Hello,

We build bench machines that glue and pot LED lamps with one-part silicone, and sell them through dealers. We need an air-driven dispensing valve that draws the glue back a little as it shuts. We expect to build 1,500 a year.

The silicone is 5 to 20 Pa s and comes from a pressure barrel at up to 0.7 MPa. With the thickest grade and 0.4 MPa on the barrel we need at least 1 g a second through an uncut tip. Work runs all day at up to 100 shots a minute. After each shot the glue should stand at least 5 mm back inside the tip. Our control box feeds filtered air at 0.4 to 0.7 MPa to one of two 4 mm tubes, one to open and one to shut. The valve must shut against full glue pressure on the lowest air.

The glue hose has a G1/4 swivel nut for a 60 degree cone. The tips are 65 mm long, with a bore that widens from 2.3 mm at the end to 5 mm at 18 mm up, and an 11 mm flange, 0.5 to 3 mm thick. The outlet must carry the 15 x 3 mm sealant cartridge thread. The stand grips a round body in a split clamp, 25 mm bore and 20 mm wide.

Valves stand side by side, so please stay within 45 mm of width, with hose and tubes all leaving at the back, within 5 degrees of each other. Length with the tip is 300 mm at most. Some customers hold the valve in the hand, so keep it under 500 g without hoses.

Silicone cures wherever it creeps. A leak past a moving seal must be visible and must not reach the air side. Dealers' mechanics should be able to change the wearing parts with ordinary hand tools.

We are a turning and milling shop. We have no moulding or casting tools, and two people assemble at a bench.

Regards

**Design reasoning**

The hard requirement is the end of the shot. The glue has to stop and then retreat 5 mm into a tip that opens at 2.3 mm. The tip widens upwards, so that retreat is about 28 mm³. The valve must also shut on 0.4 MPa of air against 0.7 MPa of glue, and survive 0.7 MPa of air on the same sealing face.

**Shutting without a drip**

The obvious valve is a needle pushed down into a seat. It moves the wrong way: a 6 mm needle travelling its last 1.5 mm pushes about 42 mm³ out of the tip just when the flow should end. A separate suction piston would cure that, but needs its own seals and timing. I turn the valve round. A head on the stem's lower end is pulled up into the seat, so the closing movement itself makes room below.

Above the head's 45 degree cone I leave a plain land, 5.95 mm across and 1.5 mm long. It enters the seat's 6 mm bore before the cone touches. From there it works as a piston and draws π/4 × 5.95² × 1.5 = 42 mm³, which is nearly 7 mm of retreat in the uncut tip if no air is trapped in the glue.

Above the land the stem narrows to a 4 mm waist, which stands in the seat when the valve is open. Total travel is 5 mm: 1.5 mm for the land, and 3.5 mm to carry it clear of the seat's bore. I estimate 1.3 g a second at 20 Pa s and 0.4 MPa. Most of the pressure is lost in the tip, and the gap round the waist costs about a third as much.

**Enough force, but not too much**

The cone bears on a ring from 6 to 8.6 mm, 29.8 mm² in projection. I want 100 N there, or 3.4 MPa, nearly five times the glue pressure. Glue pushes the head open with at most π/4 × (8.6² − 5.95²) × 0.7 = 21 N.

A bought compact cylinder saves us making a bore, a piston and air seals. Air on the rod side closes the valve. With a 20 mm bore and an 8 mm rod it pulls 106 N at 0.4 MPa, and the glue leaves 84 N of that, too little. With 32 mm and a 12 mm rod it pulls 484 N at 0.7 MPa, or 16 MPa on the seat. A 25 mm bore with a 10 mm rod gives 165 N and 289 N. That leaves 144 N on the seat at the low end, about 115 N after my estimate of seal friction, and 9.7 MPa at the high end. PTFE would creep at that pressure, so the seat is acetal.

The cylinder has 10 mm of stroke and I use 5. The seat ends the closing stroke with 1 mm of piston travel in hand, so the air force reaches the seal and not the cylinder's cover. Opening is stronger, 344 N at 0.7 MPa, and must not end on a plastic part. A steel collar between the rod's end and the packing gland takes it.

**Keeping glue out of the air**

Bolting the cylinder straight onto the valve body would be shorter, but any leak would run into the rod's bush. I stand it on two posts that leave a 20 mm open gap. Leaked glue shows there, and tools reach the rod. Two M4 x 55 screws run through cylinder and posts into an aluminium plate. The cylinder's other two M6 corner holes stay free for a bracket.

A fingertip would fit into the open gap, where the collar comes down on the gland with up to 344 N, also when the valve is held in the hand. Two clear polycarbonate guards keep fingers out. One is screwed to the plate's back and one to its front, with two M3 screws each, and a folded leg on each closes one side as far as the post. Leaked glue stays in sight and runs off under the legs, through slots 3 mm high whose upper edge lies 5 mm below the rod's lowest position. The guards come off for work on the rod.

The moving seal is three bought FKM lip seals, 6 x 10 x 3, lips towards the glue. A packing squeezed by its gland would need readjusting. Here each seal lies free in its own 3.4 mm pocket: the first in the body, the others in two PTFE guide sleeves. Glue pressure on the 14 mm packing box gives π/4 × (14² − 6²) × 0.7 = 88 N, which passes through the sleeves' rims to the gland, never through a lip. The gland's bore is 8 mm, so the stem runs on plastic alone.

The gland has a second job. Its flange clamps the plate on the body with about 3.5 kN at 10 N m. Closing force goes from seat to body to plate to posts; opening force goes from collar to gland flange to plate to screws. Neither passes through the gland's thread. A flat on the body's end and another in the plate's pocket keep the glue inlet on the side of the air ports.

**A 25 mm body**

The clamp fixes the body's diameter. A taper R1/4 inlet needs nearly 10 mm of thread, and the wall round the 11 mm chamber is only 7 mm thick. I use a bought nipple with a parallel G1/8 stud, which seals on its shoulder and stops 1.5 mm short of the stem. Its outer end is the G1/4 cone for the hose. There are 30 mm of plain body above the inlet for the clamp.

The seat has to come out, so the body divides there with an M22 x 1 thread. The upper body's spigot lands on the socket's floor, leaves a 1.5 mm gap outside, and traps the seat with 0.1 mm of play, clear of the clamping force. The thinnest wall is 1.3 mm, between the seat's pocket and the joint's O-ring groove. At 10 N m the joint pulls about 3 kN, or 45 MPa over that ring of 67 mm². Both bodies have flats for a 22 mm spanner. Without its pair, which lies below the inlet, the upper body would have to be held in a 25 mm clamp, also on a valve that is used in the hand.

Apart from the stem's grinding, the guards' fold and the coatings, all of this suits lathes and a mill. Bodies and plate are 6061, anodised. Stem, collar, posts, outlet and tip nut are 303 stainless, and the gland is nickel-plated brass. Sleeves, backing washer and seat are turned from rod. The guards are milled from 2 mm sheet and folded warm over a strip heater at the bench. The long stem is turned in short lengths close to the collet, then ground where the seals run.

**Assembly and service**

Seals, sleeves and washer go into the upper body from above, then plate and gland. Seat and stem come from below, then collar, posts and cylinder from above. The rod's flats are only 2.5 mm long, so the collar has to slide. Slack, it lies on the gland, and an ordinary 8 mm spanner holds the rod while a 5.5 mm socket screws the stem in from below. A few strokes centre the cylinder before its screws are tightened; the guards are still off, so they are made by hand with no air on. The collar is then pushed up against the rod and locked with its set screw, and the guards are screwed on. Lower body, outlet, tip, nut and fittings follow. There is no wiring. Two push-in fittings take the air tubes.

**Against the brief**

- Flow, 1 g/s: estimated 1.3 g/s with 0.4 MPa at the valve's inlet. At 1 g/s that leaves about 0.09 MPa for the hose, whose bore and length the buyer has still to give; to be tested.
- Draw-back, 5 mm: nearly 7 mm by volume; to be tested, since air in the glue reduces it.
- Shutting on 0.4 MPa air: met on force, with 144 N on the seat before seal friction and an estimated 115 N after it; tightness to be tested.
- 100 shots a minute: at 100 mm/s the two strokes take 0.1 s of each 0.6 s; speed and the life of seals and seat to be tested.
- Width 45 mm: met, 40 mm.
- Length 300 mm: met, 270.7 mm over the screw heads.
- Mass 500 g: estimated 370 to 420 g; to be weighed.
- Connections at the back within 5 degrees: met at nominal sizes, with about 2 degrees at the plate's flat and 0.6 in the posts' play; at the loosest sizes the flat allows an estimated 4, or 4.6 with the posts' nominal play, so the tolerances of both are to be worked out before release and the first valves are to be measured.
- Hose, tubes, cartridge thread and clamp: met, with a G1/4 cone, 4 mm push-in fittings, a 15 x 3 mm thread, and 30 mm of 25 mm body for the 20 mm clamp.
- Tips: the nut takes 11 mm flanges 0.5 to 3 mm thick, but its 8.8 mm hole and the outlet's 6.7 mm nose suit a hub and an upper bore that I assumed. Both must be checked on the buyer's tips before release.
- Leaks visible and away from the air side: met by the gap, with clear guards and drain slots 5 mm below the rod.
- Ordinary tools: met, with two 22 mm spanners for the joint between the bodies. A hook draws the seat out.
- 1,500 a year: 125 a month; machining and assembly times are still to be worked out.

Some weak spots remain. If the air fails, glue pressure can push the head open, so the control box must vent the barrel whenever it stops or loses air. The brief doesn't say that it can, so this stays open until the buyer answers. Changing the lip seals means taking the guards, the lower body, the stem, the cylinder and the gland off.

design.py (build123d, millimetres) builds the pieces and their assembly, and ends with product, the parts list, where each made piece names the folder of its shop programs. Its other words: bodies: what moves as one, the first standing still; joins: how the copies of a body hold; joints: a tree, each at 0 in the pose drawn; stops: copies that meet at the end of a range; order: each copy with the way it comes from, and how far; show: about six seconds of the product at work; stands: false if it is held, hung or bolted down; mounted: what a wall, door or bench holds; part_of: the larger machine; yearly: how many are made in a year; spec: the ratings, loads, sizes and flows of such a product; lead: screwed in along its way; drives: what moves each axis; tools: tool points with their payload.

FILE: design.py
"""Air-driven suck-back valve for one-part silicone: a bought compact cylinder on two posts pulls a headed stem up into an acetal seat."""
from math import cos, pi, radians, tan

from build123d import *


# Fits and edges
PLAY = 0.05                                  # running fits and pilots, off the shaft
PLASTIC_PLAY = 0.1                           # the same for turned plastics
EDGE, BREAK = 0.3, 0.2
LEAD = 0.5                                   # lead-in chamfers
TAN30 = tan(radians(30))
POINT = tan(radians(20))                     # height of a 140 degree drill point for each mm of radius
RING_CORD, RING_GROOVE_W, RING_GROOVE_H = 1.5, 2, 1.2      # static O-rings, squeezed 20 %

# Threads: major diameter, pitch
M3, M4, M5, M6 = (3, 0.5), (4, 0.7), (5, 0.8), (6, 1)
# The next two lie on tubes, and their five to six turns are about as strong as the wall behind them
GLAND_THREAD = (16, 1)
JOINT_THREAD = (22, 1)                       # the spigot lands on the socket's floor, which leaves a gap between the bodies
PIPE_THREAD, PIPE_CORE = (13.157, 1.337), 11.8             # ISO 228 G1/4
INLET_THREAD, INLET_CORE = (9.728, 0.907), 8.8             # ISO 228 G1/8
RELIEF_W, RELIEF_H = 1.5, 0.7                # relief behind the 1 mm threads

# Bought cylinder, SDA 25 x 10
SQUARE, BARREL_L, BARREL_CORNER, PROFILE_R = 40, 31, 3, 0.4
CHANNEL_W, CHANNEL_H, CHANNEL_UNDERCUT, CHANNEL_R = 17, 2.8, 0.5, 0.8
RIB_W, RIB_UNDERCUT = 1.7, 0.3
HOLE_SQUARE, COUNTERBORE_D = 28, 8.2
COUNTERBORE_H = 5.5                          # at both ends of the four M6 corner holes
MOUTH_D, BOSS_D, BOSS_PROUD = 26, 17, 2
CLIP_GROOVE_D, CLIP_GROOVE_W, CLIP_GROOVE_Z = 27.2, 1.3, 1.8   # DIN 472 for a 26 bore
CLIP_T, CLIP_BACK_W, CLIP_LUG_D, CLIP_EYE_D, CLIP_GAP = 1.2, 2.8, 3.8, 2, 24    # DIN 472; the gap in degrees
REAR_COVER_D = 23
PORT_INSET, PORT_TAP_L, PORT_DRILL_L, ORIFICE_D = 8, 4.6, 5.9, 1.5    # M5 air ports on the back
BORE_D, BORE_Z, STROKE = 25, 6.5, 10
PISTON_T, CUSHION_D, CUSHION_T = 4, 18, 2    # its seals and bush stay undrawn
ROD_D, ROD_AF, ROD_FLAT_L = 10, 8, 2.5
ROD_OUT = 6                                  # from the barrel's face when drawn right in
ROD_MOUTH_D, ROD_TAP_L, ROD_DRILL_L = 5.6, 10, 13          # countersunk M5

# Posts, plate, collar
POST_D, POST_L = 10, 20
POST_HOLE_D = 4.3
POST_SPIGOT_D, POST_SPIGOT_L, POST_POCKET_H = 8, 1.2, 1.5  # their play lets the cylinder centre itself on the stem
SCREW_L, SCREW_HEAD_D, SCREW_KEY, SCREW_SOCKET_H = 55, 7, 3, 2.2    # ISO 4762
SCREW_WASHER_D, SCREW_WASHER_T, SPRING_WASHER_T = 8, 0.5, 1.2    # ISO 7092 and DIN 7980, captive on the screw
PLATE_T, PLATE_CORNER = 8, 2
TOP_PILOT_D, TOP_PILOT_L = 24, 3             # the body's end stands on the floor of the plate's pocket
KEY_Y, KEY_PLAY, KEY_R = 10.5, 0.4, 2.5      # a flat on pilot and pocket keeps the inlet on the side of the air ports; the pilot's corners clear the pocket's radii
PLATE_HOLE_D, PLATE_RECESS_D = 16.5, 20.5    # for the gland's thread and flange
COLLAR_D, COLLAR_H = 12, 4.5
SET_SCREW_L, SET_SCREW_POINT, SET_SCREW_KEY, SET_SCREW_SOCKET_H = 3, 0.35, 1.5, 1.2    # ISO 4026

# Guards round the open gap, both alike; heights from the plate's top
GUARD_W, GUARD_T, GUARD_FOLD_R = 39, 2, 2
GUARD_SLOT, GUARD_TOP, GUARD_LEG_END = 3, POST_L - 0.5, -8.5    # leaked glue runs off through the slot; the leg ends 1.5 short of a post
GUARD_TAB_W, GUARD_TAB_L, GUARD_HOLE_D = 24, 7.5, 3.4
GUARD_TURNS, GUARD_SCREWS = (0, 180), (-8, 8)              # on the back and on the front, with two screws each
GUARD_SCREW_L, GUARD_SCREW_HEAD_D, GUARD_SCREW_KEY, GUARD_SCREW_SOCKET_H = 8, 5.5, 2.5, 1.5    # ISO 4762
GUARD_TAP_L, GUARD_DRILL_L = 7, 8.5

# Valve bodies
BODY_D, UPPER_L, LOWER_L = 25, 75, 48.5
NOSE_L, FLAT_AF, FLAT_Z, FLAT_L = 4, 22, 8, 23
UPPER_FLAT_Z, UPPER_FLAT_L = 24, 12          # for a second spanner, between joint and inlet
PILOT_D = 20
SPIGOT_L, JOINT_THREAD_L, JOINT_RING_Z = 18.5, 8.5, 2
SOCKET_FLOOR_Z, SOCKET_THREAD_L, SOCKET_RELIEF_W = 31.5, 8, 1.85
CHAMBER_D, CHAMBER_L, NECK_D = 11, 60, 6.5
INLET_Z, INLET_FACE_D, INLET_FACE_Y = 54.5, 16, 10         # on the back
INLET_TAP_L, INLET_DRILL_L = 9, 10.8         # through the chamber's near wall
OUTLET_TAP_L = 15

# Packing: each U-cup lies free in a pocket of its own, and its thrust goes through the sleeves' rims to the gland
STEM_D, CUP_D, BOX_D = 6, 10, 14
STEM_SEAL_H, SEAL_ROOM = 3, 0.4              # the room lies before the lips
SLEEVE_L, SLEEVE_RING_Z, WASHER_T = 8.5, 1.6, 1.5
HEEL_PLAY, LIP_SQUEEZE, SEAL_LIP_T = 0.1, 0.5, 0.6         # U-cups; play and squeeze on the diameter
WASHER_ID, GLAND_BORE_D = 6.2, 8             # both clear the stem, which runs on PTFE alone
GLAND_HEAD_H = 3.5
GLAND_AF, GLAND_FLANGE_D, GLAND_FLANGE_T = 13, 20, 2.5
GLAND_L, GLAND_NOSE_L, GLAND_TAP_L, GLAND_DRILL_L = 14, 5, 8.2, 10

# Seat and stem
SEAT_D, SEAT_L, SEAT_MOUTH_D = 15, 6, 8.6    # both ends alike; trapped between the bodies, clear of their clamping force
HEAD_D, HEAD_L = 9, 7
DRIVE_AF, DRIVE_L = 5.5, 3.5                 # hexagon on the head's end, by which the stem is screwed into the rod
SUCK_BACK, WAIST_D, WAIST_L = 1.5, 4, 12     # land that runs in the seat before it shuts; waist that the glue passes
STUD_L, STUD_PLAY, STUD_RELIEF_D, STUD_RELIEF_W = 8.5, 0.03, 3.9, 1.6
SET_GROOVE_D, SET_GROOVE_W = 5.4, 2.4        # floor for the set screw, with 30 degree flanks that spare the seals' lips
LIFT, DROP = 4.5, 0.5                        # travel up to shut, and down to fully open

# Outlet, nut and tip
OUTLET_RING_ID, OUTLET_RING_CORD = 11, 2     # stretched on the stud's neck, and squeezed 20 % by the pocket's wall
OUTLET_POCKET_D, OUTLET_POCKET_H, OUTLET_POCKET_LEAD = 14.5, 3, 0.8
HEX_AF, OUTLET_HEX_D, OUTLET_HEX_H = 17, 18.8, 5
TIP_THREAD_D, TIP_ROOT_D, TIP_PITCH, TIP_THREAD_L = 15, 13, 3, 16.5       # 15 x 3 sealant cartridge thread
TIP_GROOVE_W, TIP_GROOVE_Z, TIP_RELIEF_W = 0.9, 2.6, 2.5                  # straight flanks and a relief for the threading tool
OUTLET_STUD_L, OUTLET_RELIEF_D, OUTLET_RELIEF_W = 12, 11.3, 2.65          # the stud length of ISO 1179
OUTLET_NOSE_D, OUTLET_NOSE_L, OUTLET_BORE_D = 6.7, 3, 5
OUTLET_THROAT_D, OUTLET_THROAT_Z = 8, 6
NUT_H, NUT_END_D, NUT_TAPER, NUT_TOP_D = 12, 15.6, 18, 16.4
NUT_FLOOR_T, NUT_HOLE_D, NUT_MINOR_D, NUT_MAJOR_D = 1.5, 8.8, 13.3, 15.4
NUT_RELIEF_Z, NUT_RELIEF_W, NUT_FLANK_SHIFT = 2.2, 3.15, 0.08             # the nut clamps flanges from 0.5 thick
TIP_L, TIP_FLANGE_D, TIP_FLANGE_T, TIP_WALL = 65, 11, 2, 0.6
TIP_END_D, TIP_KNEE_D, TIP_KNEE_Z, TIP_BORE_D = 3.5, 6.2, 18, 6.9
TIP_HUB_D, TIP_RIB_D, TIP_RIB_W, TIP_RIB_Z, TIP_RIBS = 8.4, 8.6, 0.6, 49, 6

# Bought fittings
AIR_AF, AIR_L, AIR_HEX_L, AIR_THREAD_L, AIR_TUBE_D, AIR_BORE_D = 10, 14, 7, 3.5, 4, 2.4
AIR_GASKET_D, AIR_GASKET_T, AIR_SLEEVE_D, AIR_SLEEVE_L = 7.8, 0.4, 6, 2.5
AIR_CLAW_D, AIR_CLAW_L = 7.4, 2
NIPPLE_AF, NIPPLE_HEX_L, NIPPLE_THREAD_L, NIPPLE_BORE_D, NIPPLE_STUD_BORE_D = 14, 5, 9, 9, 6
NIPPLE_STUD_L, NIPPLE_SHOULDER_D, NIPPLE_SHOULDER_H, NIPPLE_RING_ID = 5.5, 15.5, 2.5, 10

# Where the threaded pieces come to rest, in degrees about the axis
TURN_ROD, TURN_COLLAR, TURN_LOWER, TURN_NUT, TURN_TIP, TURN_CLIP = -110, -102, -31, -14, 24, 10

# Lengths that follow
CORNERS = HOLE_SQUARE / 2
POST_PLACES = [(-CORNERS, -CORNERS), (CORNERS, CORNERS)]
FREE_PLACES = [(CORNERS, -CORNERS), (-CORNERS, CORNERS)]
PORT_Z = (PORT_INSET, BARREL_L - PORT_INSET)               # closing, opening
BORE_L = STROKE + PISTON_T + 2 * CUSHION_T
ROD_L = ROD_OUT + BORE_Z + STROKE
UPPER_SHOULDER = SPIGOT_L + UPPER_L
UPPER_TOP = UPPER_SHOULDER + TOP_PILOT_L
GLAND_SEAT = PLATE_T - GLAND_FLANGE_T
GLAND_HEX_Z = GLAND_L + GLAND_FLANGE_T
GLAND_TOP = GLAND_HEX_Z + GLAND_HEAD_H
CUP_POCKET_H = STEM_SEAL_H + SEAL_ROOM
BOX_FLOOR = UPPER_SHOULDER + GLAND_SEAT - GLAND_L - PLASTIC_PLAY - WASHER_T - 2 * SLEEVE_L
NIPPLE_HEX_TOP = NIPPLE_SHOULDER_H + NIPPLE_HEX_L
OUTLET_SHOULDER = TIP_THREAD_L + OUTLET_HEX_H
OUTLET_TOP = OUTLET_SHOULDER + OUTLET_STUD_L
HEX_CORNER_D = HEX_AF / cos(radians(30))

# Heights in the assembly
Z_NUT = TIP_L - TIP_FLANGE_T - NUT_FLOOR_T
Z_LOWER = TIP_L + OUTLET_SHOULDER
Z_UPPER = Z_LOWER + SOCKET_FLOOR_Z
Z_SEAT = Z_UPPER + PLASTIC_PLAY
Z_PLATE = Z_UPPER + UPPER_SHOULDER
Z_POST = Z_PLATE + PLATE_T
Z_BARREL = Z_POST + POST_L
Z_COLLAR = Z_POST + GLAND_HEAD_H + DROP
Z_ROD = Z_COLLAR + COLLAR_H
Z_SCREW = Z_BARREL + BARREL_L - COUNTERBORE_H + SCREW_WASHER_T + SPRING_WASHER_T
Z_STEM = Z_SEAT - (HEAD_D - SEAT_MOUTH_D) / 2 - HEAD_L - LIFT
Z_SLEEVES = [Z_UPPER + BOX_FLOOR + count * SLEEVE_L for count in range(2)]
Z_WASHER = Z_SLEEVES[-1] + SLEEVE_L
STEM_SEAT = Z_ROD - Z_STEM                   # where the rod's end lies on the stem
STEM_SHOULDER = STEM_SEAT - (STEM_D - PLAY - ROD_MOUTH_D) / 2 / TAN30
STEM_STUD = STEM_SEAT + (ROD_MOUTH_D - M5[0] + STUD_PLAY) / 2 / TAN30
STEM_L = STEM_SEAT + STUD_L
NUT_GROOVE_Z = (TIP_L - Z_NUT + TIP_GROOVE_Z + TIP_PITCH / 2 + TIP_PITCH * TURN_NUT / 360 - NUT_FLANK_SHIFT) % TIP_PITCH
NUT_THREAD_Z = NUT_RELIEF_Z + TIP_PITCH / 2                # the thread runs out in the relief

# Grooves: root diameter, lower wall, width
JOINT_RING_GROOVE = (PILOT_D - 2 * RING_GROOVE_H, JOINT_RING_Z, RING_GROOVE_W)
SEAT_RING_GROOVE = (SEAT_D - 2 * RING_GROOVE_H, (SEAT_L - RING_GROOVE_W) / 2, RING_GROOVE_W)
SLEEVE_RING_GROOVE = (BOX_D - 2 * RING_GROOVE_H, SLEEVE_RING_Z, RING_GROOVE_W)
CLIP_GROOVE = (CLIP_GROOVE_D, CLIP_GROOVE_Z, CLIP_GROOVE_W)
SOCKET_RELIEF = (JOINT_THREAD[0] + 0.2, LOWER_L - SOCKET_THREAD_L - SOCKET_RELIEF_W, SOCKET_RELIEF_W)
GLAND_RELIEF = (GLAND_THREAD[0] - 2 * RELIEF_H, GLAND_L - RELIEF_W, RELIEF_W)
STUD_RELIEF = (STUD_RELIEF_D, STEM_STUD, STUD_RELIEF_W)
TIP_RELIEF = (TIP_ROOT_D - 0.2, TIP_THREAD_L - TIP_RELIEF_W, TIP_RELIEF_W)
OUTLET_RELIEF = (OUTLET_RELIEF_D, OUTLET_SHOULDER, OUTLET_RELIEF_W)
NUT_RELIEF = (NUT_MAJOR_D + 0.1, NUT_RELIEF_Z, NUT_RELIEF_W)


def land(d, z0, z1, below=0.0, above=0.0, slope=1.0):
    """Outline points (diameter, z) of a turned step, chamfered at its lower and upper end; slope is radial over axial."""
    start = [(d - 2 * below * slope, z0), (d, z0 + below)] if below else [(d, z0)]
    return start + ([(d, z1 - above), (d - 2 * above * slope, z1)] if above else [(d, z1)])


def hollow(d, z0, z1, below=0.0, above=0.0, slope=1.0):
    """The same for a bore, whose chamfers open outward."""
    return land(d, z0, z1, below, above, -slope)


def core(thread):
    """The tap drill."""
    return round(thread[0] - thread[1], 2)


# Turned outlines, from the lower end up
PLUNGER_OUTLINE = [*land(ROD_D - PLAY, 0, ROD_L, below=EDGE), *land(CUSHION_D, ROD_L, ROD_L + CUSHION_T), *land(BORE_D - PLAY, ROD_L + CUSHION_T, ROD_L + CUSHION_T + PISTON_T),
                   *land(CUSHION_D, ROD_L + CUSHION_T + PISTON_T, ROD_L + 2 * CUSHION_T + PISTON_T)]
POST_OUTLINE = [*land(POST_SPIGOT_D, -POST_SPIGOT_L, 0, below=EDGE), *land(POST_D, 0, POST_L), *land(POST_SPIGOT_D, POST_L, POST_L + POST_SPIGOT_L, above=EDGE)]
COLLAR_OUTLINE = land(COLLAR_D, 0, COLLAR_H, BREAK, BREAK)
COLLAR_BORE = hollow(STEM_D, 0, COLLAR_H, BREAK, BREAK)
UPPER_OUTLINE = [*land(PILOT_D - PLAY, 0, SPIGOT_L - JOINT_THREAD_L, below=2 * LEAD, slope=TAN30), *land(JOINT_THREAD[0], SPIGOT_L - JOINT_THREAD_L, SPIGOT_L, below=RELIEF_H),
                 *land(BODY_D, SPIGOT_L, UPPER_SHOULDER - BREAK, below=LEAD), *land(TOP_PILOT_D - PLAY, UPPER_SHOULDER - BREAK, UPPER_TOP, above=EDGE)]
SEAT_POCKET = hollow(SEAT_D, 0, SEAT_L + PLASTIC_PLAY, below=2 * LEAD, slope=TAN30)
PACKING_BOX = [*hollow(CUP_D, BOX_FLOOR - CUP_POCKET_H, BOX_FLOOR, above=LEAD, slope=TAN30),
               *hollow(BOX_D, BOX_FLOOR, UPPER_TOP - GLAND_DRILL_L - LEAD / TAN30), *hollow(core(GLAND_THREAD), UPPER_TOP - GLAND_DRILL_L, UPPER_TOP, above=RELIEF_H)]
LOWER_OUTLINE = [(BODY_D - 2 * NOSE_L * TAN30, 0), *land(BODY_D, NOSE_L, LOWER_L, above=EDGE)]
LOWER_SOCKET = [*hollow(PILOT_D, SOCKET_FLOOR_Z, SOCKET_RELIEF[1] - LEAD / TAN30), *hollow(core(JOINT_THREAD), SOCKET_RELIEF[1], LOWER_L, above=RELIEF_H)]
OUTLET_POCKET = hollow(OUTLET_POCKET_D, 0, OUTLET_POCKET_H, below=OUTLET_POCKET_LEAD, slope=TAN30)
GLAND_SHANK = [*land(BOX_D - PLASTIC_PLAY, 0, GLAND_NOSE_L, below=EDGE), *land(GLAND_THREAD[0], GLAND_NOSE_L, GLAND_L, below=RELIEF_H), *land(GLAND_FLANGE_D, GLAND_L, GLAND_HEX_Z)]
GLAND_HEAD = land(GLAND_AF / cos(radians(30)), GLAND_HEX_Z, GLAND_TOP, above=RELIEF_H, slope=1 / TAN30)
GLAND_BORE = hollow(GLAND_BORE_D, 0, GLAND_TOP, EDGE, EDGE)
SEAT_OUTLINE = land(SEAT_D - PLASTIC_PLAY, 0, SEAT_L, EDGE, EDGE)
SEAT_BORE = hollow(STEM_D, 0, SEAT_L, *[(SEAT_MOUTH_D - STEM_D) / 2] * 2)
SLEEVE_OUTLINE = land(BOX_D - PLAY, 0, SLEEVE_L, EDGE, BREAK)
SLEEVE_BORE = [*hollow(STEM_D, 0, SLEEVE_L - CUP_POCKET_H, below=BREAK), *hollow(CUP_D, SLEEVE_L - CUP_POCKET_H, SLEEVE_L, above=LEAD, slope=TAN30)]
STEM_LAND = HEAD_L + (HEAD_D - STEM_D + PLAY) / 2
STEM_WAIST = STEM_LAND + SUCK_BACK + (STEM_D - PLAY - WAIST_D) / 2
STEM_SHANK = STEM_WAIST + WAIST_L
DRIVE_D = DRIVE_AF / cos(radians(30))
SET_GROOVE_Z, SET_GROOVE_FLANK = STEM_SEAT - COLLAR_H / 2, (STEM_D - PLAY - SET_GROOVE_D) / 2 / TAN30
STEM_DRIVE = land(DRIVE_D, 0, DRIVE_L, below=LEAD)
STEM_HEAD = land(HEAD_D, DRIVE_L, HEAD_L, below=2 * LEAD)
SET_GROOVE = hollow(SET_GROOVE_D, SET_GROOVE_Z - SET_GROOVE_W / 2 - SET_GROOVE_FLANK, SET_GROOVE_Z + SET_GROOVE_W / 2 + SET_GROOVE_FLANK, SET_GROOVE_FLANK, SET_GROOVE_FLANK, TAN30)
STEM_OUTLINE = [*STEM_HEAD, *land(STEM_D - PLAY, STEM_LAND, STEM_LAND + SUCK_BACK), *land(WAIST_D, STEM_WAIST, STEM_SHANK - (STEM_D - PLAY - WAIST_D) / 2),
                (STEM_D - PLAY, STEM_SHANK), *SET_GROOVE, (STEM_D - PLAY, STEM_SHOULDER), *land(M5[0] - STUD_PLAY, STEM_STUD, STEM_L, above=LEAD)]
OUTLET_SPOUT = [*land(OUTLET_NOSE_D, -OUTLET_NOSE_L, 0, below=LEAD, slope=TAN30), *land(TIP_THREAD_D, 0, TIP_THREAD_L, below=(TIP_THREAD_D - TIP_RELIEF[0]) / 2)]
OUTLET_COLLAR = [*land(OUTLET_HEX_D, TIP_THREAD_L, OUTLET_SHOULDER, below=LEAD, slope=1 / TAN30), *land(PIPE_THREAD[0], OUTLET_SHOULDER, OUTLET_TOP, above=2 * LEAD)]
OUTLET_BORE = [*hollow(OUTLET_BORE_D, -OUTLET_NOSE_L, OUTLET_THROAT_Z - (OUTLET_THROAT_D - OUTLET_BORE_D) / 2 * POINT), *hollow(OUTLET_THROAT_D, OUTLET_THROAT_Z, OUTLET_TOP)]
NUT_OUTLINE = [(NUT_END_D - 2 * EDGE, 0), (NUT_END_D + 2 * EDGE * tan(radians(NUT_TAPER)), EDGE),
               *land(HEX_CORNER_D, (HEX_CORNER_D - NUT_END_D) / 2 / tan(radians(NUT_TAPER)), NUT_H, above=(HEX_CORNER_D - NUT_TOP_D) / 2 * TAN30, slope=1 / TAN30)]
NUT_BORE = hollow(NUT_MINOR_D, NUT_FLOOR_T, NUT_H, above=(NUT_MAJOR_D - NUT_MINOR_D) / 2)

UP = (Align.CENTER, Align.CENTER, Align.MIN)
DOWN = (Align.CENTER, Align.CENTER, Align.MAX)


def section(points):
    """A closed sketch in the XZ plane through points (diameter, z)."""
    with BuildSketch(Plane.XZ) as sketch:
        with BuildLine():
            Polyline([(d / 2, z) for d, z in points], close=True)
        make_face()
    return sketch.sketch


def half(outline):
    """The sketch between an outline and the axis."""
    return section([(0, outline[0][1])] * (outline[0][0] > 0) + outline + [(0, outline[-1][1])] * (outline[-1][0] > 0))


def groove(sizes, open_to):
    """The sketch of a square groove, from its root to the diameter open_to."""
    root, z, width = sizes
    return section([(root, z), (open_to, z), (open_to, z + width), (root, z + width)])


def blind_tapped(thread, tap_l, drill_l, drill_d=None):
    """The sketch of a blind tapped hole that goes up from z = 0."""
    drill_d = drill_d or core(thread)
    return half([*hollow(thread[0], 0, tap_l), *hollow(drill_d, tap_l, drill_l), (0, drill_l + drill_d / 2 * POINT)])


def thread_turn(root_d, open_d):
    """One right-hand turn of the cartridge thread's 60 degree groove, starting on +X at z = 0."""
    flare = TIP_GROOVE_W / 2 + abs(open_d - root_d) / 2 * TAN30
    shape = section([(root_d, -TIP_GROOVE_W / 2), (open_d, -flare), (open_d, flare), (root_d, TIP_GROOVE_W / 2)])
    with BuildPart(mode=Mode.PRIVATE) as turn:
        with BuildLine() as path:
            Helix(TIP_PITCH, TIP_PITCH, root_d / 2)
        sweep(shape, path.line, is_frenet=True)
    return turn.part


def cut_flats(across, z, length):
    """Two spanner flats that face +X and -X."""
    with BuildPart(mode=Mode.PRIVATE) as waste:
        with PolarLocations(across / 2, 2):
            with Locations((0, 0, z)):
                Box(across, 2 * across, length, align=(Align.MIN, Align.CENTER, Align.MIN))
    return waste.part


def hexagon(across, z, height):
    """A hexagonal prism with a corner on +X."""
    with BuildPart(mode=Mode.PRIVATE) as prism:
        with BuildSketch(Plane.XY.offset(z)):
            RegularPolygon(across / 2, 6, major_radius=False)
        extrude(amount=height)
    return prism.part


def make_post():
    with BuildPart() as post:
        revolve(half(POST_OUTLINE))
        Hole(POST_HOLE_D / 2)
    return post.part


def make_plate():
    with BuildPart() as plate:
        with BuildSketch() as outline:
            Rectangle(SQUARE, SQUARE)
            chamfer(outline.vertices(), PLATE_CORNER)
        extrude(amount=PLATE_T)
        with BuildSketch() as keyed:
            Circle(TOP_PILOT_D / 2)
            with Locations((0, KEY_Y)):
                Rectangle(TOP_PILOT_D, TOP_PILOT_D, align=(Align.CENTER, Align.MIN), mode=Mode.SUBTRACT)
            fillet(keyed.vertices().group_by(Axis.Y)[-1], KEY_R)
        extrude(amount=TOP_PILOT_L, mode=Mode.SUBTRACT)
        chamfer(plate.edges().group_by(Axis.Z)[0] + plate.edges().group_by(Axis.Z)[-1], EDGE)
        Hole(PLATE_HOLE_D / 2)
        revolve(half(hollow(PLATE_RECESS_D, GLAND_SEAT, PLATE_T, above=EDGE)), mode=Mode.SUBTRACT)
        pocket = revolve(half(hollow(COUNTERBORE_D, PLATE_T - POST_POCKET_H, PLATE_T, above=BREAK)), mode=Mode.PRIVATE)
        with Locations(*POST_PLACES):
            Hole(M4[0] / 2)
            add(pocket, mode=Mode.SUBTRACT)
        tapped = revolve(blind_tapped(M3, GUARD_TAP_L, GUARD_DRILL_L), mode=Mode.PRIVATE)
        with Locations(*[Location((x, side * SQUARE / 2, PLATE_T / 2), (side * 90, 0, 0)) for side in (1, -1) for x in GUARD_SCREWS]):
            add(tapped, mode=Mode.SUBTRACT)
    return plate.part


def make_guard():
    """Folded from clear sheet. Screwed to the plate's back or front, it closes that face of the gap, and its leg closes one side as far as the post."""
    back, side = SQUARE / 2, -GUARD_W / 2
    with BuildPart() as guard:
        with BuildSketch(Plane.XY.offset(GUARD_SLOT)) as fold:
            Polygon((side, GUARD_LEG_END), (side + GUARD_T, GUARD_LEG_END), (side + GUARD_T, back), (-side, back), (-side, back + GUARD_T), (side, back + GUARD_T), align=None)
            fillet(fold.vertices().filter_by(lambda corner: corner.X < 0 < corner.Y < back + EDGE), GUARD_FOLD_R)
            fillet(fold.vertices().filter_by(lambda corner: corner.X < 0 and corner.Y > back + GUARD_T - EDGE), GUARD_FOLD_R + GUARD_T)
        extrude(amount=GUARD_TOP - GUARD_SLOT)
        with Locations((0, back, -GUARD_TAB_L)):
            Box(GUARD_TAB_W, GUARD_T, GUARD_TAB_L + GUARD_SLOT, align=(Align.CENTER, Align.MIN, Align.MIN))
        with Locations(*[Location((x, back, -PLATE_T / 2), (-90, 0, 0)) for x in GUARD_SCREWS]):
            Cylinder(GUARD_HOLE_D / 2, 2 * GUARD_T, align=UP, mode=Mode.SUBTRACT)
    return guard.part


def make_collar():
    """Between the rod's end and the gland, it ends the opening stroke. With its screw slack it slides 5 down the shut stem, and an ordinary spanner fits the rod's flats."""
    with BuildPart() as collar:
        revolve(half(COLLAR_OUTLINE))
        revolve(half(COLLAR_BORE), mode=Mode.SUBTRACT)
        with Locations(Plane.YZ.shift_origin((0, 0, COLLAR_H / 2))):
            Cylinder(M3[0] / 2, COLLAR_D, align=UP, mode=Mode.SUBTRACT)
    return collar.part


def make_upper_body():
    with BuildPart() as body:
        revolve(half(UPPER_OUTLINE))
        revolve(groove(JOINT_RING_GROOVE, BODY_D), mode=Mode.SUBTRACT)
        with Locations((0, KEY_Y - KEY_PLAY, UPPER_SHOULDER - BREAK)):
            Box(BODY_D, BODY_D, BODY_D, align=(Align.CENTER, Align.MIN, Align.MIN), mode=Mode.SUBTRACT)
        Hole(NECK_D / 2)
        revolve(half(SEAT_POCKET), mode=Mode.SUBTRACT)
        revolve(half([*hollow(CHAMBER_D, 0, CHAMBER_L), (0, CHAMBER_L + CHAMBER_D / 2 * POINT)]), mode=Mode.SUBTRACT)
        revolve(half(PACKING_BOX), mode=Mode.SUBTRACT)
        with Locations((0, 0, UPPER_TOP)):
            Cylinder(GLAND_THREAD[0] / 2, GLAND_TAP_L, align=DOWN, mode=Mode.SUBTRACT)
        add(cut_flats(FLAT_AF, UPPER_FLAT_Z, UPPER_FLAT_L), mode=Mode.SUBTRACT)
        inlet = revolve(blind_tapped(INLET_THREAD, INLET_TAP_L, INLET_DRILL_L, INLET_CORE), mode=Mode.PRIVATE)
        with Locations(Plane.XZ.shift_origin((0, 0, INLET_Z)).offset(-INLET_FACE_Y)):
            add(inlet, mode=Mode.SUBTRACT)
            Cylinder(INLET_FACE_D / 2, BODY_D, align=DOWN, mode=Mode.SUBTRACT)
    return body.part


def make_lower_body():
    with BuildPart() as body:
        revolve(half(LOWER_OUTLINE))
        Hole(PIPE_CORE / 2)
        revolve(half(LOWER_SOCKET), mode=Mode.SUBTRACT)
        revolve(groove(SOCKET_RELIEF, PILOT_D), mode=Mode.SUBTRACT)
        with Locations((0, 0, LOWER_L)):
            Cylinder(JOINT_THREAD[0] / 2, SOCKET_THREAD_L, align=DOWN, mode=Mode.SUBTRACT)
        revolve(half(OUTLET_POCKET), mode=Mode.SUBTRACT)
        Cylinder(PIPE_THREAD[0] / 2, OUTLET_TAP_L, align=UP, mode=Mode.SUBTRACT)
        add(cut_flats(FLAT_AF, FLAT_Z, FLAT_L), mode=Mode.SUBTRACT)
    return body.part


def make_gland():
    """Its flange clamps the plate on the body, and its nose shuts the packing in. Neither stroke's force passes through its thread."""
    with BuildPart() as gland:
        revolve(half(GLAND_HEAD))
        add(hexagon(GLAND_AF, GLAND_HEX_Z, GLAND_HEAD_H), mode=Mode.INTERSECT)
        revolve(half(GLAND_SHANK))
        revolve(groove(GLAND_RELIEF, GLAND_FLANGE_D), mode=Mode.SUBTRACT)
        revolve(half(GLAND_BORE), mode=Mode.SUBTRACT)
    return gland.part


def make_guide_sleeve():
    """It guides the stem, backs the U-cup below it, and houses the next one."""
    with BuildPart() as sleeve:
        revolve(half(SLEEVE_OUTLINE))
        revolve(groove(SLEEVE_RING_GROOVE, BOX_D), mode=Mode.SUBTRACT)
        revolve(half(SLEEVE_BORE), mode=Mode.SUBTRACT)
    return sleeve.part


def flat_ring(outer, inner, height):
    with BuildPart() as ring:
        Cylinder(outer / 2, height, align=UP)
        Hole(inner / 2)
    return ring.part


def make_backing_washer():
    return flat_ring(BOX_D - PLASTIC_PLAY, WASHER_ID, WASHER_T)


def make_seat():
    """It fits either way up, and stands in from the chamber's wall, where a hook draws it out."""
    with BuildPart() as seat:
        revolve(half(SEAT_OUTLINE))
        revolve(groove(SEAT_RING_GROOVE, SEAT_D), mode=Mode.SUBTRACT)
        revolve(half(SEAT_BORE), mode=Mode.SUBTRACT)
    return seat.part


def make_stem():
    """From below: hexagon, head, sealing cone, suck-back land, waist, shank, set screw groove, a cone that opens the seals' lips and seats in the rod's countersink, and the stud."""
    with BuildPart() as stem:
        revolve(half(STEM_DRIVE))
        add(hexagon(DRIVE_AF, 0, DRIVE_L), mode=Mode.INTERSECT)
        revolve(half(STEM_OUTLINE))
        revolve(groove(STUD_RELIEF, STEM_D), mode=Mode.SUBTRACT)
    return stem.part


def make_outlet():
    turn = thread_turn(TIP_ROOT_D, TIP_THREAD_D + 0.4)
    with BuildPart() as outlet:
        revolve(half(OUTLET_SPOUT))
        for lead in range(-1, 5):
            with Locations((0, 0, TIP_GROOVE_Z + lead * TIP_PITCH)):
                add(turn, mode=Mode.SUBTRACT)
        revolve(half(OUTLET_COLLAR))
        add(hexagon(HEX_AF, -OUTLET_NOSE_L, OUTLET_NOSE_L + OUTLET_TOP), mode=Mode.INTERSECT)
        revolve(groove(TIP_RELIEF, HEX_AF), mode=Mode.SUBTRACT)
        revolve(groove(OUTLET_RELIEF, HEX_AF), mode=Mode.SUBTRACT)
        revolve(half(OUTLET_BORE), mode=Mode.SUBTRACT)
    return outlet.part


def make_tip_nut():
    turn = thread_turn(NUT_MAJOR_D, NUT_MINOR_D - 0.4)
    with BuildPart() as nut:
        revolve(half(NUT_OUTLINE))
        add(hexagon(HEX_AF, 0, NUT_H), mode=Mode.INTERSECT)
        Hole(NUT_HOLE_D / 2)
        revolve(half(NUT_BORE), mode=Mode.SUBTRACT)
        revolve(groove(NUT_RELIEF, NUT_HOLE_D), mode=Mode.SUBTRACT)
        for lead in range(4):
            with Locations(on_axis(NUT_THREAD_Z + lead * TIP_PITCH, 360 * (NUT_THREAD_Z - NUT_GROOVE_Z) / TIP_PITCH)):
                add(turn, mode=Mode.SUBTRACT)
    return nut.part


# Bought pieces

def barrel_profile():
    """The extruded section: two sensor channels with a dovetail rib between them on the front and on each side, a plain back for the ports."""
    face, floor, mouth = SQUARE / 2, SQUARE / 2 - CHANNEL_H, CHANNEL_W / 2
    right = [(RIB_W / 2, -face), (RIB_W / 2 - RIB_UNDERCUT, -floor), (mouth + CHANNEL_UNDERCUT, -floor), (mouth, -face), (face - BARREL_CORNER, -face)]
    front = [(-x, y) for x, y in right[::-1]] + right
    with BuildSketch() as profile:
        Polygon(*front, *[(-y, x) for x, y in front], *[(-x, -y) for x, y in (front[0], front[-1])], *[(y, -x) for x, y in front], align=None)
        fillet(profile.vertices().filter_by(lambda corner: max(abs(corner.X), abs(corner.Y)) > face - EDGE), PROFILE_R)
        fillet(profile.vertices().filter_by(lambda corner: max(abs(corner.X), abs(corner.Y)) < floor + EDGE), CHANNEL_R)
    return profile.sketch


def make_cylinder_barrel():
    """The cylinder's case: the barrel with both its covers."""
    with BuildPart() as barrel:
        extrude(barrel_profile(), BARREL_L)
        chamfer(barrel.edges().filter_by(Plane.XY), BREAK)
        revolve(half(hollow(MOUTH_D, 0, CLIP_GROOVE_Z + CLIP_GROOVE_W, below=EDGE)), mode=Mode.SUBTRACT)
        revolve(groove(CLIP_GROOVE, BORE_D), mode=Mode.SUBTRACT)
        revolve(half(land(BOSS_D, -BOSS_PROUD, BORE_Z, below=EDGE)))
        revolve(half([*hollow(ROD_D, -BOSS_PROUD, BORE_Z, below=LEAD), *hollow(BORE_D, BORE_Z, BORE_Z + BORE_L)]), mode=Mode.SUBTRACT)
        revolve(section([(REAR_COVER_D - 2 * LEAD, BARREL_L), (REAR_COVER_D, BARREL_L - LEAD), (REAR_COVER_D + 2 * LEAD, BARREL_L)]), mode=Mode.SUBTRACT)
        corner = revolve(half([*hollow(COUNTERBORE_D, 0, COUNTERBORE_H, below=BREAK), *hollow(M6[0], COUNTERBORE_H, BARREL_L - COUNTERBORE_H),
                               *hollow(COUNTERBORE_D, BARREL_L - COUNTERBORE_H, BARREL_L, above=BREAK)]), mode=Mode.PRIVATE)
        with GridLocations(HOLE_SQUARE, HOLE_SQUARE, 2, 2):
            add(corner, mode=Mode.SUBTRACT)
        port = revolve(blind_tapped(M5, PORT_TAP_L, PORT_DRILL_L), mode=Mode.PRIVATE)
        with Locations(*[Plane.XZ.shift_origin((0, 0, z)).offset(-SQUARE / 2) for z in PORT_Z]):
            add(port, mode=Mode.SUBTRACT)
            Cylinder(ORIFICE_D / 2, SQUARE / 2, align=UP, mode=Mode.SUBTRACT)
    return barrel.part


def make_piston_rod():
    """The cylinder's output: the rod with its piston and cushions."""
    with BuildPart() as rod:
        revolve(half(PLUNGER_OUTLINE))
        revolve(blind_tapped(M5, ROD_TAP_L, ROD_DRILL_L), mode=Mode.SUBTRACT)
        revolve(half([(ROD_MOUTH_D, 0), (0, ROD_MOUTH_D / 2 / TAN30)]), mode=Mode.SUBTRACT)
        add(cut_flats(ROD_AF, 0, ROD_FLAT_L), mode=Mode.SUBTRACT)
    return rod.part


def make_tip():
    flange = TIP_L - TIP_FLANGE_T
    with BuildPart() as tip:
        revolve(half([(TIP_END_D, 0), (TIP_KNEE_D, TIP_KNEE_Z), (TIP_HUB_D, flange), *land(TIP_FLANGE_D, flange, TIP_L)]))
        with BuildSketch(Plane.XZ) as rib:
            Polygon((0, TIP_RIB_Z), (TIP_RIB_D / 2 - LEAD, TIP_RIB_Z), (TIP_RIB_D / 2, TIP_RIB_Z + 2), (TIP_RIB_D / 2, flange), (0, flange), align=None)
        one = extrude(rib.sketch, TIP_RIB_W / 2, both=True, mode=Mode.PRIVATE)
        with PolarLocations(0, TIP_RIBS):
            add(one)
        revolve(half([(TIP_END_D - 2 * TIP_WALL, 0), (TIP_KNEE_D - 2 * TIP_WALL, TIP_KNEE_Z), *hollow(TIP_BORE_D, TIP_L - 2 * OUTLET_NOSE_L, TIP_L)]), mode=Mode.SUBTRACT)
    return tip.part


def make_cap_screw(size=M4, length=SCREW_L, head_d=SCREW_HEAD_D, key=SCREW_KEY, socket_h=SCREW_SOCKET_H):
    with BuildPart() as screw:
        revolve(half([*land(size[0], -length, 0, below=LEAD), *land(head_d, 0, size[0], above=EDGE)]))
        add(hexagon(key, size[0] - socket_h, socket_h), mode=Mode.SUBTRACT)
    return screw.part


def make_screw_washers():
    """The spring washer, pressed flat, and the plain washer under it; they hang from z = 0."""
    with BuildPart() as washers:
        revolve(half([*land(SCREW_WASHER_D, -SPRING_WASHER_T - SCREW_WASHER_T, -SPRING_WASHER_T), *land(SCREW_HEAD_D, -SPRING_WASHER_T, 0)]))
        Hole(POST_HOLE_D / 2)
    return washers.part


def make_set_screw():
    with BuildPart() as screw:
        revolve(half(land(M3[0], -SET_SCREW_L, 0, below=SET_SCREW_POINT)))
        add(hexagon(SET_SCREW_KEY, -SET_SCREW_SOCKET_H, SET_SCREW_SOCKET_H), mode=Mode.SUBTRACT)
    return screw.part


def make_o_ring(bore, cord=RING_CORD):
    with BuildPart() as ring:
        Torus((bore + cord) / 2, cord / 2)
    return ring.part


def make_lip_seal(shaft, housing, height):
    """A U-cup, heel on z = 0; both lips are drawn into what they seal on."""
    mid = (shaft + housing) / 2
    lip = [(-HEEL_PLAY, 0), (-HEEL_PLAY, height / 2), (LIP_SQUEEZE, height - EDGE), (-HEEL_PLAY, height), (-2 * SEAL_LIP_T, height)]
    with BuildPart() as seal:
        revolve(section([*[(housing + out, z) for out, z in lip], (mid + EDGE, height / 2), (mid - EDGE, height / 2), *[(shaft - out, z) for out, z in lip[::-1]]]))
    return seal.part


def make_circlip():
    eye = CLIP_GROOVE_D / 2 - CLIP_LUG_D / 2 - EDGE
    with BuildPart() as clip:
        with BuildSketch():
            Circle(CLIP_GROOVE_D / 2)
            with Locations((LEAD, 0)):
                Circle(CLIP_GROOVE_D / 2 - CLIP_BACK_W + LEAD, mode=Mode.SUBTRACT)
            Polygon((0, 0), (MOUTH_D, -MOUTH_D * tan(radians(CLIP_GAP / 2))), (MOUTH_D, MOUTH_D * tan(radians(CLIP_GAP / 2))), align=None, mode=Mode.SUBTRACT)
            with PolarLocations(eye, 2, -CLIP_GAP * 2 / 3, CLIP_GAP * 4 / 3, endpoint=True):
                Circle(CLIP_LUG_D / 2)
                Circle(CLIP_EYE_D / 2, mode=Mode.SUBTRACT)
        extrude(amount=CLIP_T)
    return clip.part


def make_air_fitting():
    """Push-in fitting for 4 mm tube; its M5 thread points to -z."""
    with BuildPart() as fitting:
        revolve(half([*land(M5[0], -AIR_THREAD_L, 0, below=LEAD), *land(AIR_AF - EDGE, 0, AIR_L, above=EDGE)]))
        add(hexagon(AIR_AF, 0, AIR_HEX_L))
        revolve(half([*hollow(AIR_BORE_D, -AIR_THREAD_L, 2), *hollow(AIR_TUBE_D, 2, AIR_HEX_L), *hollow(AIR_SLEEVE_D, AIR_HEX_L, AIR_L)]), mode=Mode.SUBTRACT)
        revolve(half(hollow(AIR_CLAW_D, AIR_HEX_L, AIR_HEX_L + AIR_CLAW_L)), mode=Mode.SUBTRACT)
    return fitting.part


def make_release_sleeve():
    with BuildPart() as sleeve:
        revolve(half([*land(AIR_CLAW_D, AIR_HEX_L, AIR_HEX_L + AIR_CLAW_L), *land(AIR_SLEEVE_D, AIR_HEX_L + AIR_CLAW_L, AIR_L + 1), *land(AIR_AF - 1, AIR_L + 1, AIR_L + AIR_SLEEVE_L, above=EDGE)]))
        Hole(AIR_TUBE_D / 2, AIR_L + AIR_SLEEVE_L)
    return sleeve.part


def make_inlet_nipple():
    """A parallel G1/8 stud toward -z, which stops on its shoulder 1.5 short of the stem; G1/4 with a 60 degree cone for the hose's swivel nut."""
    top = NIPPLE_HEX_TOP + NIPPLE_THREAD_L
    with BuildPart() as nipple:
        revolve(half([*land(INLET_THREAD[0], -NIPPLE_STUD_L, 0, below=LEAD), *land(NIPPLE_SHOULDER_D, 0, NIPPLE_SHOULDER_H), *land(PIPE_THREAD[0], NIPPLE_SHOULDER_H, top, above=LEAD)]))
        add(hexagon(NIPPLE_AF, NIPPLE_SHOULDER_H, NIPPLE_HEX_L))
        revolve(groove((NIPPLE_RING_ID, 0, RING_GROOVE_H), NIPPLE_RING_ID + 2 * RING_GROOVE_W), mode=Mode.SUBTRACT)
        revolve(half([*hollow(NIPPLE_STUD_BORE_D, -NIPPLE_STUD_L, NIPPLE_SHOULDER_H), *hollow(NIPPLE_BORE_D, NIPPLE_SHOULDER_H + LEAD, top, above=1.5, slope=TAN30)]), mode=Mode.SUBTRACT)
    return nipple.part


def on_axis(z, turn=0):
    return Location((0, 0, z), (0, 0, turn))


def lips_down(heel):
    return Location((0, 0, heel), (180, 0, 0))


def on_back(y, z):
    return Location((0, y, z), (-90, 0, 0))


def in_groove(z, sizes):
    return on_axis(z + sizes[1] + sizes[2] / 2)


def thread(male, size, start, end):
    """A thread along the piece's axis, or between two points."""
    start, end = ([0, 0, at] if isinstance(at, (int, float)) else at for at in (start, end))
    return {"male": male, "d": size[0], "pitch": size[1], "from": start, "to": end}


def made(folder, material, finish, *threads):
    return {"folder": folder, "material": material, "finish": finish, **({"threads": list(threads)} if threads else {})}


def rubber(name, compound):
    return {"bought": name, "material": f"rubber {compound}", "finish": "black rubber" if compound == "NBR" else "#4a3226 rubber"}


def put(copy, way, travel):
    return {"put": copy if isinstance(copy, list) else [copy], "from": way, "travel": travel}

ABOVE, BELOW, BEHIND = [0, 0, 1], [0, 0, -1], [0, 1, 0]
ALUMINIUM, STAINLESS, ANODISED, WHITE = "aluminium 6061-T6", "stainless steel 303", "anodised aluminium", "white plastic"
BRIGHT = "polished stainless steel"          # only the posts are polished; the rest is bright from tumbling or grinding, and passivated
PUSH_IN = "push-in fitting M5 for 4 mm tube, 10 bar, with gasket"
CYLINDER = f"compact air cylinder SDA {BORE_D} x {STROKE}, double-acting, M5 female rod, 10 bar"
NIPPLE = "hexagon hose nipple G1/8 x G1/4, stainless, with captive FKM O-ring"
SEMS = f"socket cap screw M4 x {SCREW_L} with captive spring and plain washers"
AIR_BAR = (4, 7)
CLOSING_FORCE = [round(pi / 4 * (BORE_D ** 2 - ROD_D ** 2) * bar / 10) for bar in AIR_BAR]
OPENING_FORCE = [round(pi / 4 * BORE_D ** 2 * bar / 10) for bar in AIR_BAR]

if __name__ == "__main__":
    post, sleeve, air_fitting, release_sleeve = make_post(), make_guide_sleeve(), make_air_fitting(), make_release_sleeve()
    stem_seal = make_lip_seal(STEM_D, CUP_D, STEM_SEAL_H)
    sleeve_ring = make_o_ring(BOX_D - 2 * RING_CORD)
    port_gasket = flat_ring(AIR_GASKET_D, M5[0], AIR_GASKET_T + 0.1)
    screw, washers = make_cap_screw(), make_screw_washers()
    guard = make_guard()
    guard_screw = make_cap_screw(M3, GUARD_SCREW_L, GUARD_SCREW_HEAD_D, GUARD_SCREW_KEY, GUARD_SCREW_SOCKET_H)
    assembly = Compound(children=[
        on_axis(Z_UPPER) * make_upper_body(),  # Upper body-1
        on_axis(Z_PLATE) * make_plate(),  # Plate-1
        *[lips_down(z) * stem_seal for z in (*Z_SLEEVES, Z_WASHER)],  # Stem seal
        *[on_axis(z) * sleeve for z in Z_SLEEVES],  # Guide sleeve
        *[in_groove(z, SLEEVE_RING_GROOVE) * sleeve_ring for z in Z_SLEEVES],  # Sleeve O-ring
        on_axis(Z_WASHER) * make_backing_washer(),  # Backing washer-1
        on_axis(Z_POST - GLAND_HEX_Z) * make_gland(),  # Gland-1
        on_axis(Z_SEAT) * make_seat(),  # Seat-1
        in_groove(Z_SEAT, SEAT_RING_GROOVE) * make_o_ring(SEAT_D - 2 * RING_CORD),  # Seat O-ring-1
        in_groove(Z_UPPER, JOINT_RING_GROOVE) * make_o_ring(PILOT_D - 2 * RING_CORD),  # Joint O-ring-1
        on_axis(Z_LOWER, TURN_LOWER) * make_lower_body(),  # Lower body-1
        in_groove(TIP_L, OUTLET_RELIEF) * make_o_ring(OUTLET_RING_ID, OUTLET_RING_CORD),  # Outlet O-ring-1
        on_axis(TIP_L) * make_outlet(),  # Outlet-1
        on_axis(0, TURN_TIP) * make_tip(),  # Tip-1
        on_axis(Z_NUT, TURN_NUT) * make_tip_nut(),  # Tip nut-1
        on_back(INLET_FACE_Y, Z_UPPER + INLET_Z) * make_inlet_nipple(),  # Inlet nipple-1
        on_back(INLET_FACE_Y + RING_GROOVE_H / 2, Z_UPPER + INLET_Z) * make_o_ring(NIPPLE_RING_ID),  # Inlet O-ring-1
        on_axis(Z_STEM) * make_stem(),  # Stem-1
        on_axis(Z_COLLAR, TURN_COLLAR) * make_collar(),  # Collar-1
        on_axis(Z_COLLAR + COLLAR_H / 2, TURN_COLLAR) * Location((SET_GROOVE_D / 2 + SET_SCREW_L, 0, 0), (0, 90, 0)) * make_set_screw(),  # Set screw-1
        *[Location((x, y, Z_POST)) * post for x, y in POST_PLACES],  # Post
        on_axis(Z_BARREL) * make_cylinder_barrel(),  # Cylinder barrel-1
        on_axis(Z_ROD, TURN_ROD) * make_piston_rod(),  # Piston rod-1
        on_axis(Z_BARREL + CLIP_GROOVE_Z, TURN_CLIP) * make_circlip(),  # Circlip-1
        *[Location((x, y, Z_SCREW)) * screw for x, y in POST_PLACES],  # Cylinder screw
        *[Location((x, y, Z_SCREW)) * washers for x, y in POST_PLACES],  # Screw washers
        *[on_axis(Z_POST, turn) * guard for turn in GUARD_TURNS],  # Guard
        *[on_axis(Z_PLATE + PLATE_T / 2, turn) * Location((x, SQUARE / 2 + GUARD_T, 0), (-90, 0, 0)) * guard_screw for turn in GUARD_TURNS for x in GUARD_SCREWS],  # Guard screw
        *[on_back(SQUARE / 2 - 0.1, Z_BARREL + z) * port_gasket for z in PORT_Z],  # Port gasket
        *[on_back(SQUARE / 2 + AIR_GASKET_T, Z_BARREL + z) * air_fitting for z in PORT_Z],  # Air fitting
        *[on_back(SQUARE / 2 + AIR_GASKET_T, Z_BARREL + z) * release_sleeve for z in PORT_Z],  # Release sleeve
    ])

# Supply. The control box, with its timer, pedal and 5/2 solenoid valve, is a cabinet of its own; its hoses end at the three fittings.
#   Air, 4 to 7 bar: solenoid port B (live with the power off) to Air fitting-1, shuts; port A to Air fitting-2, opens.
#   Silicone, to 7 bar: pressure barrel to Inlet nipple-1. The valve has no wires.
#   Without air, the silicone can push the head off its seat, so the control box vents the pressure barrel when it stops.
product = {
    "name": "Pneumatic suck-back silicone dispensing valve",
    "yearly": 1500,
    "pieces": {
        "Cylinder barrel": {"bought": CYLINDER, "material": "aluminium 6063-T6", "finish": ANODISED, "grams": 80,
                            "threads": [*(thread(False, M5, [0, SQUARE / 2, z], [0, SQUARE / 2 - PORT_TAP_L, z]) for z in PORT_Z),
                                        *(thread(False, M6, [x, y, COUNTERBORE_H], [x, y, BARREL_L - COUNTERBORE_H]) for x, y in FREE_PLACES)]},
        "Piston rod": {"bought": CYLINDER, "material": "steel C45", "finish": "chrome", "grams": 23, "threads": [thread(False, M5, 0, ROD_TAP_L)]},
        "Circlip": {"bought": CYLINDER, "material": "spring steel", "finish": "brass"},    # yellow zinc plate
        "Post": made("post", STAINLESS, BRIGHT),
        "Plate": made("plate", ALUMINIUM, ANODISED),
        "Collar": made("collar", STAINLESS, BRIGHT),
        "Guard": made("guard", "polycarbonate (PC)", "clear #7fb4c4 plastic"),
        "Guard screw": {"bought": f"socket cap screw M3 x {GUARD_SCREW_L} with nylon patch", "material": "bolt steel 23MnB4", "finish": "blackened steel",
                        "threads": [thread(True, M3, 0, -GUARD_SCREW_L)]},
        "Upper body": made("upper_body", ALUMINIUM, ANODISED, thread(True, JOINT_THREAD, SPIGOT_L - JOINT_THREAD_L, SPIGOT_L - 1),
                           thread(False, GLAND_THREAD, UPPER_TOP - GLAND_TAP_L, UPPER_TOP),
                           thread(False, INLET_THREAD, [0, INLET_FACE_Y, INLET_Z], [0, INLET_FACE_Y - INLET_TAP_L, INLET_Z])),
        "Lower body": made("lower_body", ALUMINIUM, ANODISED, thread(False, JOINT_THREAD, LOWER_L - SOCKET_THREAD_L, LOWER_L), thread(False, PIPE_THREAD, OUTLET_POCKET_H, OUTLET_TAP_L)),
        "Gland": made("gland", "brass C360", "nickel", thread(True, GLAND_THREAD, GLAND_NOSE_L, GLAND_RELIEF[1])),
        "Guide sleeve": made("guide_sleeve", "PTFE", WHITE),
        "Backing washer": made("backing_washer", "PTFE", WHITE),
        "Seat": made("seat", "acetal (POM)", WHITE),
        "Stem": made("stem", STAINLESS, BRIGHT, thread(True, M5, STEM_STUD + STUD_RELIEF_W, STEM_L)),
        "Outlet": made("outlet", STAINLESS, BRIGHT, thread(True, PIPE_THREAD, OUTLET_SHOULDER + OUTLET_RELIEF_W, OUTLET_TOP)),
        "Tip nut": made("tip_nut", STAINLESS, BRIGHT),
        "Tip": {"bought": "tapered dispensing tip with flange, 65 long", "material": "PP", "finish": "clear #7fb4c4 plastic"},
        "Cylinder screw": {"bought": SEMS, "material": "bolt steel 23MnB4", "finish": "blackened steel", "threads": [thread(True, M4, 0, -SCREW_L)]},
        "Screw washers": {"bought": SEMS, "material": "spring steel", "finish": "blackened steel"},
        "Set screw": {"bought": f"ISO4026 M3x{SET_SCREW_L}", "finish": "blackened steel"},
        "Stem seal": rubber("U-cup rod seal 6 x 10 x 3, FKM", "FKM"),
        "Sleeve O-ring": rubber("ORING 11x1.5", "FKM"),
        "Seat O-ring": rubber("ORING 12x1.5", "FKM"),
        "Joint O-ring": rubber("ORING 17x1.5", "FKM"),
        "Outlet O-ring": rubber("ORING 11x2", "FKM"),
        "Air fitting": {"bought": PUSH_IN, "material": "brass C360", "finish": "nickel", "grams": 5, "threads": [thread(True, M5, 0, -AIR_THREAD_L)]},
        "Release sleeve": {"bought": PUSH_IN, "material": "acetal (POM)", "finish": "#2a62b8 plastic"},
        "Port gasket": rubber(PUSH_IN, "NBR"),
        "Inlet nipple": {"bought": NIPPLE, "material": "stainless steel 304", "finish": BRIGHT,
                         "threads": [thread(True, INLET_THREAD, 0, -NIPPLE_STUD_L), thread(True, PIPE_THREAD, NIPPLE_HEX_TOP, NIPPLE_HEX_TOP + NIPPLE_THREAD_L)]},
        "Inlet O-ring": rubber(NIPPLE, "FKM"),
    },
    "bodies": {
        "housing": ["Upper body-1"],
        "plunger": ["Piston rod-1", "Collar-1", "Set screw-1", "Stem-1"],
    },
    "joins": [
        # Screwed, with weak threadlocker that hand tools undo, since each stroke shakes them
        ["Stem-1", "Piston rod-1", "glue"],
        ["Set screw-1", "Collar-1", "glue"],
        ["Gland-1", "Upper body-1", "glue"],
        ["Cylinder screw-1", "Plate-1", "glue"],
        ["Cylinder screw-2", "Plate-1", "glue"],
        # Held by their nylon patches, since threadlocker can crack polycarbonate
        *[[f"Guard screw-{count}", "Plate-1", "glue"] for count in range(1, 5)],
    ],
    "joints": [{"name": "stroke", "type": "slide", "on": "housing", "moves": "plunger", "at": [0, 0, Z_BARREL], "axis": ABOVE, "range": [-DROP, LIFT]}],
    "stops": [
        {"joint": "stroke", "at": LIFT, "between": ["Stem-1", "Seat-1"]},
        {"joint": "stroke", "at": -DROP, "between": ["Collar-1", "Gland-1"]},
    ],
    "drives": [{"joint": "stroke", "by": ["Cylinder barrel-1", "Piston rod-1"], "rated": CLOSING_FORCE[0], "peak": CLOSING_FORCE[1], "speed": 100, "brake": False}],    # the weaker, closing way
    "tools": [{"on": "Tip-1", "at": [0, 0, 0], "payload_kg": 0}],
    "order": [
        {"put": ["Upper body-1"]},
        put("Stem seal-1", ABOVE, 38),       # all three cups are packed with grease
        *[step for count in (1, 2) for step in (
            {"group": f"sleeve {count}", "steps": [{"put": [f"Guide sleeve-{count}"]}, put(f"Sleeve O-ring-{count}", BELOW, 6), put(f"Stem seal-{count + 1}", ABOVE, 6)]},
            put(f"@sleeve {count}", ABOVE, 35))],
        put("Backing washer-1", ABOVE, 16),
        put("Plate-1", ABOVE, 8),
        put("Gland-1", ABOVE, 18),           # 13 mm socket, 10 N m
        put("Joint O-ring-1", BELOW, 10),
        {"group": "seat", "steps": [{"put": ["Seat-1"]}, put("Seat O-ring-1", ABOVE, 10)]},
        put("@seat", BELOW, 12),
        put("Stem-1", BELOW, 132),
        put("Collar-1", ABOVE, 15),          # left lying on the gland
        put(["Post-1", "Post-2"], ABOVE, 5),
        # With the head 1 off its seat, an 8 mm spanner holds the rod, and a 5.5 mm socket from below screws the stem into it, to 1 N m
        put(["Cylinder barrel-1", "Piston rod-1", "Circlip-1"], ABOVE, 20),
        # 1.5 N m, after a few strokes have centred the cylinder in the posts' play
        *[put([f"Cylinder screw-{count}", f"Screw washers-{count}"], ABOVE, 65) for count in (1, 2)],
        put("Set screw-1", [cos(radians(TURN_COLLAR)), cos(radians(TURN_COLLAR - 90)), 0], 8),    # with the collar pushed up against the rod
        put("Guard-1", BEHIND, 32),
        put(["Guard screw-1", "Guard screw-2"], BEHIND, 12),    # just tight, to spare the plastic
        put("Guard-2", [0, -1, 0], 32),
        put(["Guard screw-3", "Guard screw-4"], [0, -1, 0], 12),
        put("Lower body-1", BELOW, 35),      # 10 N m
        {"group": "outlet", "steps": [{"put": ["Outlet-1"]}, put("Outlet O-ring-1", ABOVE, 15)]},
        put("@outlet", BELOW, 15),           # 10 N m
        put("Tip-1", BELOW, 6),
        {"put": ["Tip nut-1"], "path": [[0, 0, -10], [0, 0, -66]], "lead": TIP_PITCH, "at": [0, 0, Z_NUT]},
        put(["Inlet nipple-1", "Inlet O-ring-1"], BEHIND, 12),    # 8 N m
        put(["Air fitting-1", "Release sleeve-1", "Port gasket-1"], BEHIND, 8),
        put(["Air fitting-2", "Release sleeve-2", "Port gasket-2"], BEHIND, 8),
    ],
    "show": [
        {"move": {"stroke": LIFT}, "seconds": 0.6},
        {"move": {"stroke": -DROP}, "seconds": 0.5}, {"move": {"stroke": -DROP}, "seconds": 0.7}, {"move": {"stroke": LIFT}, "seconds": 0.5},
        {"move": {"stroke": LIFT}, "seconds": 0.6},
        {"move": {"stroke": -DROP}, "seconds": 0.5}, {"move": {"stroke": -DROP}, "seconds": 1}, {"move": {"stroke": LIFT}, "seconds": 0.5},
        {"move": {"stroke": LIFT}, "seconds": 0.6}, {"move": {"stroke": 0}, "seconds": 0.5},
    ],
    "stands": False,
    "mounted": ["Upper body-1"],             # in a split clamp on the machine's stand, or in the hand
    "part_of": "silicone dispensing machine",
    "spec": {
        "size": [SQUARE, None, Z_BARREL + BARREL_L],
        "grams": 370,
        "work": [{"drive": "stroke", "by": "fluid", "out": "stroke", "travel": LIFT + DROP, "newtons": 100, "rated": CLOSING_FORCE[0]}],
        "loads": [{"joint": "stroke", "newtons": OPENING_FORCE[1]}, *({"in": copy, "bar": AIR_BAR[1]} for copy in ("Cylinder barrel-1", "Upper body-1", "Lower body-1"))],
        "mates": [["Inlet nipple-1", "G1/4"], ["Cylinder barrel-1", "M6"]],
        "flows": [
            {"of": "silicone", "bar": AIR_BAR[1], "in": [0, BODY_D, Z_UPPER + INLET_Z], "out": [0, 0, 1], "open": {"stroke": -DROP}, "shut": {"stroke": LIFT}, "bore": 2},
            *({"of": "air", "bar": AIR_BAR[1], "in": [0, SQUARE / 2 + AIR_L, Z_BARREL + z], "out": [0, BORE_D / 2 - 1, Z_BARREL + z], "bore": ORIFICE_D} for z in PORT_Z),
        ],
    },
}
